**Background**

Households preserve fruit, pickle vegetables and store dry food in the same jars. They want a swing-top glass jar: a lid that stays on the jar, shuts airtight by hand and opens again without tools. Jars stand in rows on kitchen shelves and carry labels.

**Goals**

- Hold 1.5 litres of food with at least 10 mm of headspace below the rim.
- Give a clear mouth of at least 70 mm for filling and washing.
- Shut and open with no more than 30 N at the fingers.
- Open the lid by at least 120 degrees, where it stays without being held.
- Seal every jar, though glass sizes stray by 1 %, with no adjustment at assembly.
- In a water bath, let air and steam out below 100 kPa of overpressure, then hold the vacuum on cooling. The user must be able to release that vacuum by hand.
- Offer a flat face of at least 30 × 100 mm for a label.

**Constraints**

- Shut size over everything: 250 mm high, 120 mm wide, 150 mm deep.
- Empty mass: 1.2 kg at most.
- The seal must be replaceable at home, without tools, by the preserving rings sold in shops: 90 mm outside, 71 mm bore, 2 mm thick.
- A careless thumb may press on the shut closure with 50 N.
- It meets boiling water, brine, vinegar and dishwashing, and temperature steps of 40 K.
- Volume: 500,000 a year.
- The maker is a housewares firm with sheet-metal presses, injection moulding, machining, wire and tube forming, die cutting, welding, finishing and assembly. It buys from glassworks, foundries, rubber and plastics moulders and hardware suppliers.

## Design

**What the seal asks for**

The shop ring is 2 mm thick, and I aim to squeeze it by 0.4 mm, a fifth. A flat glass rim would spread the load, so the bore ends in a half-round lip of 1 mm radius, with its crest on an 83 mm circle. With rubber of about 40 Shore A I estimate 1.13 N per millimetre of seal. Over 261 mm that is about 295 N.

The same force gives a first figure for the venting pressure: 295 N / 5,410 mm² ≈ 55 kPa. The closure's wire pulls harder as the lid lifts, which raises it. A much stronger closure would approach the 100 kPa limit. After cooling, a vacuum of 50 kPa holds the lid with 270 N, more than a hand should have to lift. The ring therefore needs a tab that can be pulled to let air in.

**A square body under a round mouth**

A round body at the full 120 mm width would hold the food in less height, but it has no flat face for the label. I choose a square body, 105 mm across, with 34 mm corners. That leaves flats 37 mm wide and 122 mm high. Much tighter corners would blow thin and suffer more from temperature steps.

With 3.5 mm walls the straight part holds 88 cm² × 11.6 cm = 1.02 litres. Heel, shoulder and neck bring the brimful volume to about 1.62 litres. The mouth is round, 81 mm clear, because the ring is.

**Multiplying a finger's push**

The latch has to supply about 160 N of the sealing force. A plain spring bail, pulled over the lid by hand, would ask for all of it, five times the limit. An over-centre latch divides it: a lever pivots on the neck, and a loop runs from the lever to a tongue on the lid.

The loop hangs 12 mm from the lever's pivot, and the finger tip is 48 mm from it. Shut, the lever stands 28 degrees past dead centre, and the loop's pull passes 3.7 mm inside the pivot. Opening takes 160 × 3.7 / 48 ≈ 12 N before friction. The pull holds the lever's coils against the neck, which is the stop. The tip stands about 12 mm off the wall, which leaves room for a finger.

**Wire that is also the spring**

I estimate that the heights between the closure's seats stray by about 0.7 mm. Rigid links would put all of that into a 0.4 mm squeeze, and some jars would not seal at all. Separate springs would add pieces to wash and lose. Instead, a wire ring on the neck and another on the lid do the work: their legs stand out from the glass and flex as the latch shuts.

Both rings, the lever and the loop are 2.5 mm stainless spring steel 301, with 1,300 MPa proof stress. I take 250 N as the loop's peak pull, at dead centre. Where a front leg of the neck ring crosses the glass edge, the stress is 125 N × 7.3 mm / 1.53 mm³ ≈ 600 MPa. Twist in the hoops adds to this; I estimate 750 MPa, and about 900 MPa inside the tightest bends, still to be tested. In 2 mm wire the same load gives (2.5/2)³ = 1.95 times the stress, so 750 becomes about 1,460 MPa and the wire yields.

The hinge carries about 135 N. Its moment about the jar's axis, 135 × 59.5 mm, nearly balances the latch's 160 × 52.5 mm, so the ring is squeezed evenly.

**Holding wire on glass that strays**

The neck ring sits in a groove below a bead and pulls up against it. It is open at the rear, so it can spring over the 100 mm bead. It has 0.4 mm of radial play to the groove's root. On a neck 1 % over size that play is used up, and the ring still goes on.

In a plain groove the wirework could turn until the hinge stood at a corner of the body. There the open lid's glass would meet the shoulder, and either could chip and cut. So a stop, 14 mm wide, is left standing in the groove between the ring's front legs. It lets the hinge stray about 2 degrees at most from the middle of its wall.

A small link of 1.5 mm wire, the keeper, closes the rear legs. They splay outward by 4 degrees, so the keeper can't work its way back along them. The lid ring has no play: it must grip the lid, because the loop pulls it sideways as well as down. Both grooves have edges of 1 mm radius where the legs cross.

**Hinge and open lid**

The neck ring's rear ends turn inward as pins, and hooks on the lid ring close round them. The lid swings 211 degrees and rests on its wire, with an estimated 3 mm between glass and glass.

**Making half a million**

Jar and lid are bought from a glassworks. The jar is pressed and blown, which asks for round corners, even walls and a straight bore that lets the plunger out. The stop in the groove makes the neck mould more complex: it has to part in line with latch and hinge, to let the stop out. The lid is pressed; its spigot needs draft, and its side groove and the spigot's ridge need a split mould ring.

The five wire forms come off CNC wire formers from coil, and are then stress relieved, tumbled and passivated. One wire size serves four of them. The loop leaves the former with one leg 40 degrees open, and a die closes it at assembly. The gasket is natural rubber, cut from sheet by a steel-rule die, with bore and outline in one stroke.

**Putting it together**

1. Spring the neck ring into its groove, with its front legs astride the stop, pinch its rear legs and slip on the keeper.
2. Stretch the gasket over the lid's spigot and spring the lid ring into the lid's groove.
3. Spring the lid's hooks onto the hinge pins, one after the other.
4. Hang the loop on the lever and close its open leg through the second coil.
5. Spring the lever's ends into the neck ring's eyes, then hook the loop on and shut the latch.

**Against the brief**

- Capacity: met. 1.5 litres stands about 23 mm below the rim, and about 15 mm in a jar 1 % small.
- Mouth: met, 81 mm.
- Finger force: about 12 N by calculation and 15 N estimated with friction; to be tested.
- Lid opening: met, 211 degrees. The stop in the neck's groove keeps the hinge on its wall, and so the open lid's glass off the shoulder.
- Sealing over the glass scatter: missed. The squeeze is about a fifth at nominal sizes, but I estimate only 6 % at the latch with every error at its loose limit. Such a jar still snaps shut, so samples need a leak test. Before release, the lid ring's tongue must be made turned up further, to pull harder on the loosest jar; how far has to be worked out against the squeeze left at the hinge, which a stronger latch eases, and, on the tightest jar, against finger force, wire stress and the 100 kPa limit. The model still lacks this further turn of the tongue.
- Venting: not shown. The 55 kPa is for nominal sizes and leaves out the wire's rising pull. The pressure on the tightest jar has to be worked out with that pull against the 100 kPa limit, then tested.
- Holding and releasing the vacuum: to be tested.
- Label face: met, 37 × 122 mm.
- Size: met, 222 mm high, 105 mm wide and 131 mm deep from lever tip to hinge.
- Mass: met, 1.03 kg.
- Shop rings: met for size and fitting. They stretch 2.8 % onto the spigot by hand. A ring harder than 40 Shore A is squeezed less, so its seal is to be tested.
- Thumb load: to be tested. The lever's legs see about 640 MPa by calculation, before the rise inside its coils, and the load also pulls the neck ring forward.
- Boiling, brine, vinegar and dishwashing: to be tested, above all the 301 wire in salt.
- Temperature steps: to be tested by the glassworks.
- Volume: not shown. 500,000 jars take 2.5 million wire forms a year; cycle times for forming and assembly have to be worked out.

Two more weaknesses stay open. Under load the neck ring slides forward in its play, and I expect the lever to settle nearer 33 degrees past dead centre. That slackens the loop, so the tongue's further turn must make up for it too. Unlatched, the hinge's preload holds the lid about 12 degrees ajar, so a finger must press it down, with an estimated 15 N, to hook the loop on. That is half the 30 N limit, but has yet to be measured.

design.py (build123d, millimetres) builds the pieces and their assembly, and ends with product, the parts list, where each made piece names the folder of its shop programs. Its other words: bodies: what moves as one, the first standing still; joins: how the copies of a body hold; joints: a tree, each at 0 in the pose drawn; after: joints that move first; holds_by: the pair that keeps a setting, or hand, or load; flexible: thin and springy; stops: copies that meet at the end of a range; order: each copy with the way it comes from, and how far; show: about six seconds of the product at work; set: formed after fitting; slack: loose by nature, but captive; bends: pressed aside as the other moves; yearly: how many are made in a year; spec: the ratings, loads, sizes and flows of such a product; turn: leaves its place by turning.

FILE: design.py
"""Square swing-top jar, 1.5 litre: glass jar and lid, rubber gasket, and a closure of five wire forms."""

from math import atan2, cos, degrees, hypot, radians, sin, sqrt, tan

from build123d import *


# Wirework, to the wire's centre line. The latch is at -x, the hinge at +x, both on the middle of a wall.
WIRE, BEND_R, END_CHAMFER = 2.5, 3, 0.3
NECK_RING_R, NECK_RING_Z = 48, 191
EYE_ROOT_X, EYE_X, EYE_Y, EYE_R = 50, 55.5, 9, 2.8
EYE_NIP = 30  # beyond the half turn: it shuts the eye on the lever's pin
HINGE_ROOT_X, HINGE_X, WAIST_Y = 48.5, 59.5, 15.5
HINGE_SPLAY, HINGE_PIN = 4, 9  # the legs widen toward the pins, and so hold the keeper against the neck
LID_RING_R, LID_RING_Z = 45, 215
TONGUE_ROOT_X, CROOK_X, TONGUE_Y = 47, 52.5, 10.5
LIP_BEND, LIP = 34, 8.5
ARM_ROOT_X, HOOK_Y, HOOK_R, HOOK_LEAN = 48.5, 12, 2.8, 9
HOOK_NIP, HOOK_THROAT, HOOK_END = 45, 36, 3  # nipped beyond the half turn to a round eye that keeps its pin; the tail turns up again
LEVER_Y, LEVER_LEG, KNEE_R = 12, 24, 20
LEVER_PIN = 5.5  # springs into the eyes with the lever spread 3.75 a side, at 900 MPa
COIL_R, COIL_DROP, COIL_SKEW, COIL_WRAP = 3.75, 12.5, 25, 165
APEX_OUT, APEX_DROP = 14, 53  # where the legs would meet beyond the finger tip
LOOP_Y, LOOP_PIN = 15, 11.5
LOOP_OPEN = 40  # one leg is made this far open, and is closed once the lever hangs on the other pin
KEEPER_WIRE, KEEPER_X, KEEPER_R = 1.5, 51.3, 2.5
KEEPER_GAP, KEEPER_PINCH = 1.2, 0.15  # butt gap, and how far it draws each leg in against the ring's spring

# The two rings are the closure's springs, and are drawn as they sit when it is shut. Their legs are flexed from straight by these angles,
# and so preload the latch and the hinge, which squeeze the gasket evenly all round.
EYE_FLEX, TONGUE_FLEX, HINGE_FLEX, ARM_FLEX = 9, -8, 8, -12
TONGUE_SET = 6  # the tongue is made turned up by this angle, the other legs straight
ELBOW_FREE = 3  # keeps the lid centred as the arms flex
NECK_HOOP_FREE, LID_HOOP_FREE = -4, 10  # the neck ring springs open for fitting, the lid ring grips the lid against the loop's pull

# Each pin lies against the top of its eye, and the loop's crossbar in the tongue's crook. The lever rests 28 degrees past dead centre.
EYE_RISE = (EYE_X - EYE_ROOT_X) * tan(radians(EYE_FLEX)) + EYE_R / cos(radians(EYE_FLEX))
CROOK_RISE = (CROOK_X - TONGUE_ROOT_X) * tan(radians(TONGUE_FLEX)) + BEND_R / cos(radians(TONGUE_FLEX))
PIVOT_Z = NECK_RING_Z + EYE_RISE + EYE_R - WIRE
CROSSBAR_Z = LID_RING_Z + CROOK_RISE - BEND_R + WIRE
LOOP_X = EYE_X - 2 * COIL_R + COIL_R * cos(radians(COIL_SKEW))
LOOP_Z = PIVOT_Z - COIL_DROP + COIL_R - WIRE
LOOP_H, LOOP_LEAN = hypot(CROOK_X - LOOP_X, CROSSBAR_Z - LOOP_Z), degrees(atan2(CROOK_X - LOOP_X, CROSSBAR_Z - LOOP_Z))
HINGE_SLOPE = tan(radians(HINGE_FLEX)) / cos(radians(HINGE_SPLAY))
HINGE_Z, KEEPER_Z = (NECK_RING_Z + (x - HINGE_ROOT_X) * HINGE_SLOPE for x in (HINGE_X, KEEPER_X))

WIDTH, CORNER_R = 105, 34
NECK_R = hypot(EYE_X - 2 * COIL_R, LEVER_Y) - WIRE / 2  # the lever's coils stop on the neck
HEEL = [(0.4, 94, 32), (3, 98.5, 33), (8, 102, 33.5), (15, 104.2, CORNER_R), (24, WIDTH, CORNER_R)]
SHOULDER = [(146, WIDTH, CORNER_R), (153, 104.8, 34.7), (160, 104, 36.5), (167, 102, 40), (174, 99, 44.5), (181, 96, 47.9)]
WALL, FLOOR = 3.5, 6
PUSH_UP_R, PUSH_UP_FLAT_R, PUSH_UP = 40, 32, 2
BASE_KNURLS, BASE_KNURL_R, BASE_KNURL = 96, 43.5, (4, 1.2)
COLLAR_R, COLLAR_Z, COLLAR_FILLET = 50.5, 186.5, 1.3
BEAD_R, BEAD_Z, BEAD_FOOT_Z = 50, 194.5, 197
RIM_R, RIM_Z, RIM_FILLET = 48, 204.4, 2
MOUTH_R, THROAT_Z, THROAT_FILLET = 40.5, 187, 6  # straight bore, which opens into the shoulder below the wire groove
SEAL_H = 1  # the bore ends in a half-round sealing lip
GROOVE_PLAY, GROOVE_FILLET = 0.3, 1  # both wire grooves: play in width, and the radius of the edges that the legs cross
NECK_PLAY = 0.4  # between the neck ring and its groove's root, so that the keeper also goes on where the neck is 1 % over size
STOP_X, STOP_DEPTH, STOP_W = 49.4, 6, 14  # glass left in the groove between the neck ring's front legs: it keeps the hinge on its wall

# Gasket: the standard 90 mm preserving ring, 40 Shore A, drawn unstretched and unsqueezed
GASKET_D, GASKET_T = 90, 2
GASKET_BORE, SQUEEZE = 71, 0.4
TAB_X, TAB_W, TAB_R = 57, 24, 5

# Lid, with heights above its seat
SEAT_Z = RIM_Z + SEAL_H + GASKET_T - SQUEEZE
LID_R, LID_H, LID_BEAD_H, LID_FILLET = 47.5, 15, 13, 1
CREST_R, CREST_W, PANEL_R, PANEL_H = 46, 3.5, 41, 13
LID_KNURLS, LID_KNURL_R, LID_KNURL, LID_KNURL_H = 120, 44, (1, 0.8), 0.2
SPIGOT_R, SPIGOT_FOOT_R, SPIGOT_H = 36.5, 35.5, 8  # takes the 90 mm ring, stretched
BARB_R, BARB_H = 37.2, 3.2  # ridge on the spigot that keeps the gasket on
HOLLOW_R, CEILING_R, CEILING_H = 31.5, 29.5, 7.5


def square_body(heel, shoulder):
    """A heel, four straight walls, and a shoulder that rounds off toward the neck."""
    with BuildPart() as body:
        for rows in (heel, [heel[-1], shoulder[0]], shoulder):
            for z, width, corner in rows:
                with BuildSketch(Plane.XY.offset(z)):
                    RectangleRounded(width, width, corner)
            loft()
    return body.part


def wire_groove(ring_r, z):
    """Cuts a groove into the section being sketched: a round root for the ring to seat on, flat flanks and rounded edges."""
    with Locations((ring_r - WIRE / 2, z)):
        groove = SlotOverall(4 * WIRE, WIRE + GROOVE_PLAY, align=(Align.MIN, Align.CENTER), mode=Mode.SUBTRACT)
    fillet([v for v in vertices() if v.X > ring_r + GROOVE_FILLET and abs(v.Y - z) < groove.slot_height], GROOVE_FILLET)


def make_jar():
    base_z, neck_z = HEEL[0][0], SHOULDER[-1][0]
    outside = square_body(HEEL, SHOULDER)
    inside = square_body([(z + FLOOR, width - 2 * WALL, corner - WALL) for z, width, corner in HEEL],
                         [(z, width - 2 * WALL, corner - WALL) for z, width, corner in SHOULDER])
    with BuildPart() as jar:
        add(outside)
        add(inside, mode=Mode.SUBTRACT)
        with BuildSketch(Plane.XZ) as neck:  # collar, wire groove, bead, rim, sealing lip and bore
            Polygon((NECK_R - WALL, neck_z), (NECK_R, neck_z), (NECK_R, COLLAR_Z), (COLLAR_R, COLLAR_Z), (COLLAR_R, NECK_RING_Z),
                    (BEAD_R, NECK_RING_Z), (BEAD_R, BEAD_Z), (RIM_R, BEAD_FOOT_Z), (RIM_R, RIM_Z),
                    (MOUTH_R, RIM_Z), (MOUTH_R, THROAT_Z), align=None)
            fillet(neck.vertices().group_by(Axis.X)[0].sort_by(Axis.Y)[0], THROAT_FILLET)
            fillet(neck.vertices().group_by(Axis.X)[-1].sort_by(Axis.Y)[0], COLLAR_FILLET)
            fillet([v for v in neck.vertices() if v.X >= RIM_R and v.Y >= BEAD_Z], RIM_FILLET)
            with Locations((MOUTH_R + SEAL_H, RIM_Z)):
                Circle(SEAL_H)
            wire_groove(NECK_RING_R - NECK_PLAY, NECK_RING_Z - GROOVE_PLAY / 2)  # the ring bears on the upper flank
        revolve(axis=Axis.Z)
        with BuildSketch(Plane.XY.offset(NECK_RING_Z - GROOVE_PLAY / 2)):  # the stop, which runs into both flanks of the groove
            with Locations((-STOP_X, 0)):
                RectangleRounded(STOP_DEPTH, STOP_W, GROOVE_FILLET, align=(Align.MIN, Align.CENTER))
        extrude(amount=(WIRE + GROOVE_PLAY) / 2 + GROOVE_FILLET, both=True)
        with Locations((0, 0, base_z + PUSH_UP / 2)):
            Cone(PUSH_UP_R, PUSH_UP_FLAT_R, PUSH_UP, mode=Mode.SUBTRACT)
        with BuildSketch():  # the knurled ring that it stands on
            with PolarLocations(BASE_KNURL_R, BASE_KNURLS):
                Rectangle(*BASE_KNURL)
        extrude(amount=base_z)
    return jar.part


def make_lid():
    groove, crest = LID_RING_Z - SEAT_Z, LID_H - LID_KNURL_H
    with BuildPart() as lid:
        with BuildSketch(Plane.XZ) as section:  # hollow spigot, seat, wire groove, raised edge and panel
            Polygon((0, CEILING_H), (CEILING_R, CEILING_H), (HOLLOW_R, -SPIGOT_H), (SPIGOT_FOOT_R, -SPIGOT_H),
                    (BARB_R, -BARB_H), (SPIGOT_R, -GASKET_T), (SPIGOT_R, 0), (LID_R, 0), (LID_R, LID_BEAD_H), (CREST_R, crest),
                    (CREST_R - CREST_W, crest), (PANEL_R, PANEL_H), (0, PANEL_H), align=None)
            fillet([v for v in section.vertices() if round(v.X, 1) not in (0, SPIGOT_R)], LID_FILLET)
            wire_groove(LID_RING_R, groove + GROOVE_PLAY / 2)  # the ring bears on the lower flank
        revolve(axis=Axis.Z)
        with BuildSketch(Plane.XY.offset(crest)):
            with PolarLocations(LID_KNURL_R, LID_KNURLS):
                Rectangle(*LID_KNURL)
        extrude(amount=LID_KNURL_H)
    return lid.part


def make_gasket():
    with BuildPart() as gasket:
        with BuildSketch() as outline:
            Circle(GASKET_D / 2)
            Rectangle(TAB_X, TAB_W, align=(Align.MAX, Align.CENTER))  # pull tab
            fillet(outline.vertices().filter_by_position(Axis.X, -TAB_X, 0), TAB_R)
            Circle(GASKET_BORE / 2, mode=Mode.SUBTRACT)
        extrude(amount=GASKET_T)
    return gasket.part


def half_hoop(radius, front_y, rear_y, rear_splay=0):
    """Draws half a hoop that bends out into a leg at each end, and returns where the legs start."""
    roots, ends = [], []
    for way, y, splay in ((-1, front_y, 0), (1, rear_y, rear_splay)):
        centre = Vector(way * sqrt((radius + BEND_R) ** 2 - (y + BEND_R) ** 2), y + BEND_R)
        roots.append(centre + Vector(0, -BEND_R).rotate(Axis.Z, splay))
        ends.append(centre * radius / (radius + BEND_R))
        TangentArc(roots[-1], ends[-1], tangent=Vector(-way, 0).rotate(Axis.Z, splay))
    ThreePointArc(ends[0], (0, radius), ends[1])
    return roots


def curl(line, toward, radius, angle):
    """Draws an arc that runs on from the end of a line and curls toward one side."""
    centre = line @ 1 + Vector(toward) * radius
    axis = Axis((0, 0, 0), (line % 1).cross(Vector(toward)))
    return ThreePointArc(line @ 1, *(centre + (line @ 1 - centre).rotate(axis, a) for a in (angle / 2, angle)))


def front_leg(start, root_x, flex, centre, radius, angle):
    """Draws a leg that flexes at its root and then curls upward round a centre, and returns the curl."""
    up = Vector(0, 0, 1).rotate(Axis.Y, flex)
    return curl(FilletPolyline(start, (-root_x, start.Y), Vector(centre) - up * radius, radius=BEND_R), up, radius, angle)


def both_sides(*points):
    """The points of one side, then those of the other side in reverse."""
    return [*points, *(Vector(p.X, -p.Y, p.Z) for p in reversed(points) if p.Y)]


def hinge_leg(x, z=0):
    """A point on the neck ring's splayed rear leg."""
    splay = radians(HINGE_SPLAY)
    waist_x = sqrt((NECK_RING_R + BEND_R) ** 2 - (WAIST_Y + BEND_R) ** 2)
    return Vector(x, WAIST_Y + BEND_R - BEND_R / cos(splay) + (x - waist_x) * tan(splay), z)


def neck_ring_path():
    corner = hinge_leg(HINGE_X, HINGE_Z - NECK_RING_Z)
    with BuildLine() as path:
        front, rear = half_hoop(NECK_RING_R, EYE_Y, WAIST_Y, HINGE_SPLAY)
        FilletPolyline(rear, hinge_leg(HINGE_ROOT_X), corner, corner - Vector(0, HINGE_PIN), radius=BEND_R)
        eye = front_leg(front, EYE_ROOT_X, EYE_FLEX, (-EYE_X, EYE_Y, EYE_RISE), EYE_R, 180)
        nip = curl(eye, (eye % 1).rotate(Axis.Y, 90), BEND_R, EYE_NIP)
        bridge_end = curl(nip, (0, -1, 0), EYE_R, 90) @ 1
        mirror(about=Plane.XZ)
        Line(*both_sides(bridge_end))
    return path.wire()


def lid_ring_path():
    lean, slope = radians(HOOK_LEAN), tan(radians(ARM_FLEX))
    outward = Vector(cos(lean), 0, sin(lean))
    hook_centre = Vector(HINGE_X, HOOK_Y, HINGE_Z - LID_RING_Z + HOOK_R - WIRE)  # the hook bears under the hinge pin
    hook_start = hook_centre + outward * HOOK_R
    reach = (hook_start.X + hook_start.Z * tan(lean) - ARM_ROOT_X) / (1 + slope * tan(lean))
    elbow = (ARM_ROOT_X + reach, HOOK_Y, reach * slope)
    with BuildLine() as path:
        front, rear = half_hoop(LID_RING_R, TONGUE_Y, HOOK_Y)
        arm = FilletPolyline(rear, (ARM_ROOT_X, HOOK_Y), elbow, hook_start, radius=BEND_R)
        hook = curl(arm, -outward, HOOK_R, 180)
        nip = curl(hook, outward, BEND_R, HOOK_NIP)
        throat = curl(nip, (nip % 1).rotate(Axis.Y, -90), BEND_R, HOOK_THROAT)
        Line(throat @ 1, throat @ 1 + (throat % 1) * HOOK_END)
        crook = front_leg(front, TONGUE_ROOT_X, TONGUE_FLEX, (-CROOK_X, TONGUE_Y, CROOK_RISE), BEND_R, LIP_BEND)
        mirror(about=Plane.XZ)
        FilletPolyline(*both_sides(crook @ 1, crook @ 1 + (crook % 1) * LIP), radius=BEND_R)
    return path.wire()


def lever_path():
    skew = radians(COIL_SKEW)  # the coil's upper half swings in, so that the wire passes itself
    with BuildLine() as path:
        crank = FilletPolyline((0, LEVER_Y - LEVER_PIN), (0, LEVER_Y), (0, LEVER_Y, -COIL_DROP), radius=BEND_R)
        lower = curl(crank, (1, 0, 0), COIL_R, 180)
        upper = curl(lower, (-cos(skew), -sin(skew), 0), COIL_R, COIL_WRAP)
        mirror(about=Plane.XZ)
        knee = upper @ 1 + (upper % 1) * LEVER_LEG
        FilletPolyline(*both_sides(upper @ 1, knee, Vector(-APEX_OUT, 0, -APEX_DROP)), radius=(KNEE_R, BEND_R, KNEE_R))
    return path.wire()


def clamp_loop_path():
    with BuildLine() as path:
        FilletPolyline(*both_sides(Vector(0, LOOP_Y - LOOP_PIN), Vector(0, LOOP_Y), Vector(0, LOOP_Y, LOOP_H)), radius=BEND_R)
    return path.wire()


def keeper_path():
    end_y = hinge_leg(KEEPER_X).Y + (WIRE + KEEPER_WIRE) / 2 - KEEPER_PINCH - KEEPER_R
    with BuildLine() as path:
        end = curl(Line((0, KEEPER_GAP / 2, -KEEPER_R), (0, end_y, -KEEPER_R)), (0, 0, 1), KEEPER_R, 180)
        mirror(about=Plane.XZ)
        Line(*both_sides(end @ 1))
    return path.wire()


def wire_form(path, diameter=WIRE):
    with BuildPart() as form:
        with BuildSketch(Plane(path @ 0, z_dir=path % 0)):
            Circle(diameter / 2)
        sweep(path=path)
        chamfer(form.faces().filter_by(GeomType.PLANE).edges(), END_CHAMFER)
    return form.part


def make_neck_ring():
    return wire_form(neck_ring_path())


def make_lid_ring():
    return wire_form(lid_ring_path())


def make_lever():
    return wire_form(lever_path())


def make_clamp_loop():
    return wire_form(clamp_loop_path())


def make_keeper():
    return wire_form(keeper_path(), KEEPER_WIRE)


PIVOT, LOOP_PIVOT, HINGE = (-EYE_X, 0, PIVOT_Z), (-LOOP_X, 0, LOOP_Z), (HINGE_X, 0, HINGE_Z)

if __name__ == "__main__":
    assembly = Compound(children=[
        Location() * make_jar(),  # Jar-1
        Pos(Z=NECK_RING_Z) * make_neck_ring(),  # Neck ring-1
        Pos(KEEPER_X, 0, KEEPER_Z) * make_keeper(),  # Keeper-1
        Pos(PIVOT) * make_lever(),  # Lever-1
        Pos(LOOP_PIVOT) * Rot(Y=-LOOP_LEAN) * make_clamp_loop(),  # Clamp loop-1
        Pos(Z=SEAT_Z) * make_lid(),  # Lid-1
        Pos(Z=SEAT_Z - GASKET_T) * make_gasket(),  # Gasket-1
        Pos(Z=LID_RING_Z) * make_lid_ring(),  # Lid ring-1
    ])

# Hard-drawn wire to EN 10270-3, 1300 MPa proof stress, which wraps round its own diameter. Each form is stress relieved after bending.
STEEL = {"material": "stainless spring steel 301", "finish": "stainless steel"}
GLASS = {"material": "glass", "finish": "clear"}
ACROSS, UP = [0, 1, 0], [0, 0, 1]
LEVER_UP, LEVER_END, LOOP_OFF, LID_END = 135, 154.4, -150, 211.5
LID_DIP = -0.15  # the gasket gives 0.3 of the 0.9 that the lever draws at dead centre, the wire the rest

product = {
    "name": "Square swing-top glass jar, 1.5 litre",
    "yearly": 500000,
    "pieces": {
        "Jar": {"bought": "glass preserving jar 1.5 L, square, wire-bail neck", **GLASS, "grams": 780},
        "Lid": {"bought": "pressed glass lid 95 mm for a wire-bail jar", **GLASS, "grams": 200},
        "Gasket": {"folder": "gasket", "material": "rubber NR", "finish": "#f2f0ea plastic"},  # bare white food-grade rubber
        "Neck ring": {"folder": "neck_ring", **STEEL, "flexible": True},
        "Lid ring": {"folder": "lid_ring", **STEEL, "flexible": True},
        "Lever": {"folder": "lever", **STEEL},
        "Clamp loop": {"folder": "clamp_loop", **STEEL, "set": True},
        "Keeper": {"folder": "keeper", **STEEL},
    },
    "bodies": {
        "jar": ["Jar-1", "Neck ring-1", "Keeper-1"],
        "lever": ["Lever-1"],
        "loop": ["Clamp loop-1"],
        "lid": ["Lid-1", "Gasket-1", "Lid ring-1"],
    },
    "joins": [
        ["Neck ring-1", "Jar-1", "snap"],  # sprung into the groove, and closed under the bead by the keeper
        ["Keeper-1", "Neck ring-1", "clamp"],  # the ring's legs spring outward against the keeper's ends
        ["Lid ring-1", "Lid-1", "snap"],
        ["Gasket-1", "Lid-1", "press"],  # stretched over the spigot's ridge, and held behind it by its own tension
    ],
    "joints": [
        # Shut, the loop's pull holds the lever past dead centre against the neck; only when open is it held by hand
        # The lever moves first, with the loop's crossbar on the tongue, and the loop comes off after it
        {"name": "lever", "type": "hinge", "on": "jar", "moves": "lever", "at": PIVOT, "axis": ACROSS,
         "range": [0, LEVER_END], "after": {"loop": LOOP_OFF}, "holds_by": "hand"},
        # Loop and lid hang loose in their eyes and hooks while the latch is open, and are drawn tight when it is shut.
        {"name": "loop", "type": "hinge", "on": "lever", "moves": "loop", "at": LOOP_PIVOT, "axis": ACROSS, "slack": True},
        # Shut, the loop holds the lid. Unlatched, the rings relax: it stands 12 degrees ajar and swings 10 further
        # A finger presses it down with about 15 N while the loop is hooked on or off.
        {"name": "lid", "type": "hinge", "on": "jar", "moves": "lid", "at": HINGE, "axis": ACROSS,
         "range": [LID_DIP, LID_END], "after": {"lever": LEVER_UP, "loop": LOOP_OFF}, "slack": True, "holds_by": "hand"},
    ],
    "stops": [
        {"joint": "lever", "at": 0, "between": ["Lever-1", "Jar-1"]},
        {"joint": "lever", "at": LEVER_END, "between": ["Lever-1", "Lid ring-1"]},  # while the lid is down
        {"joint": "lid", "at": LID_END, "between": ["Lid ring-1", "Jar-1"]},
    ],
    "bends": [["Lid ring-1", "Clamp loop-1"]],  # eyes, lever and loop give as well as the tongue
    "order": [
        {"put": ["Jar-1"]},
        # Each hoop is laid into its groove on one side and sprung down over the bead.
        {"put": ["Neck ring-1"], "turn": {"at": [-NECK_RING_R, 0, NECK_RING_Z], "axis": ACROSS, "angle": -30}, "from": [-1, 0, 1], "travel": 40},
        {"put": ["Keeper-1"], "from": [1, 0, 0], "travel": 20},
        {"group": "lid", "steps": [
            {"put": ["Lid-1"]},
            {"put": ["Gasket-1"], "from": [0, 0, -1], "travel": 15},
            {"put": ["Lid ring-1"], "turn": {"at": [LID_RING_R, 0, LID_RING_Z], "axis": ACROSS, "angle": 40}, "from": [1, 0, 1], "travel": 40},
        ]},
        {"put": ["@lid"], "from": UP, "travel": 40},  # with the lid standing open, one hook after the other is sprung sideways onto its pin
        {"group": "latch", "steps": [
            {"put": ["Lever-1"]},
            {"put": ["Clamp loop-1"], "path": [[0, -LOOP_PIN, 0], [20, 0, 0]]},  # one pin slides into its coil; the open leg is then closed
        ]},
        {"put": ["@latch"], "from": [-2, 0, 1], "travel": 30},  # lever and loop are spread, the pins enter the eyes sideways, and the latch is shut last
    ],
    "show": [
        {"move": {"lever": 15, "loop": -10, "lid": LID_DIP}, "seconds": 0.2},
        {"move": {"lever": 45, "loop": -30}, "seconds": 0.2},
        {"move": {"lever": 60, "loop": -40, "lid": 0}, "seconds": 0.1},
        {"move": {"lever": 100, "loop": -70, "lid": 2}, "seconds": 0.3},
        {"move": {"lever": LEVER_UP, "loop": -103, "lid": 4.5}, "seconds": 0.3},
        {"move": {"loop": LOOP_OFF}, "seconds": 0.5},
        {"move": {"lid": 135}, "seconds": 1.4},
        {"move": {"lid": 4.5}, "seconds": 1.4},
        {"move": {"loop": -103}, "seconds": 0.5},
        {"move": {"lever": 100, "loop": -70, "lid": 2}, "seconds": 0.3},
        {"move": {"lever": 60, "loop": -40, "lid": 0}, "seconds": 0.3},
        {"move": {"lever": 45, "loop": -30, "lid": LID_DIP}, "seconds": 0.2},
        {"move": {"lever": 15, "loop": -10}, "seconds": 0.2},
        {"move": {"lever": 0, "loop": 0, "lid": 0}, "seconds": 0.1},
    ],
    "spec": {"size": [None, None, 222], "grams": 1030, "loads": [
        {"joint": "lever", "newtons": 50},  # a thumb on the tip
        {"on": "Lid ring-1", "newtons": 250, "way": [0, 0, -1], "at": [-CROOK_X, TONGUE_Y, CROSSBAR_Z - WIRE]},  # the loop's pull at dead centre
    ]},
}
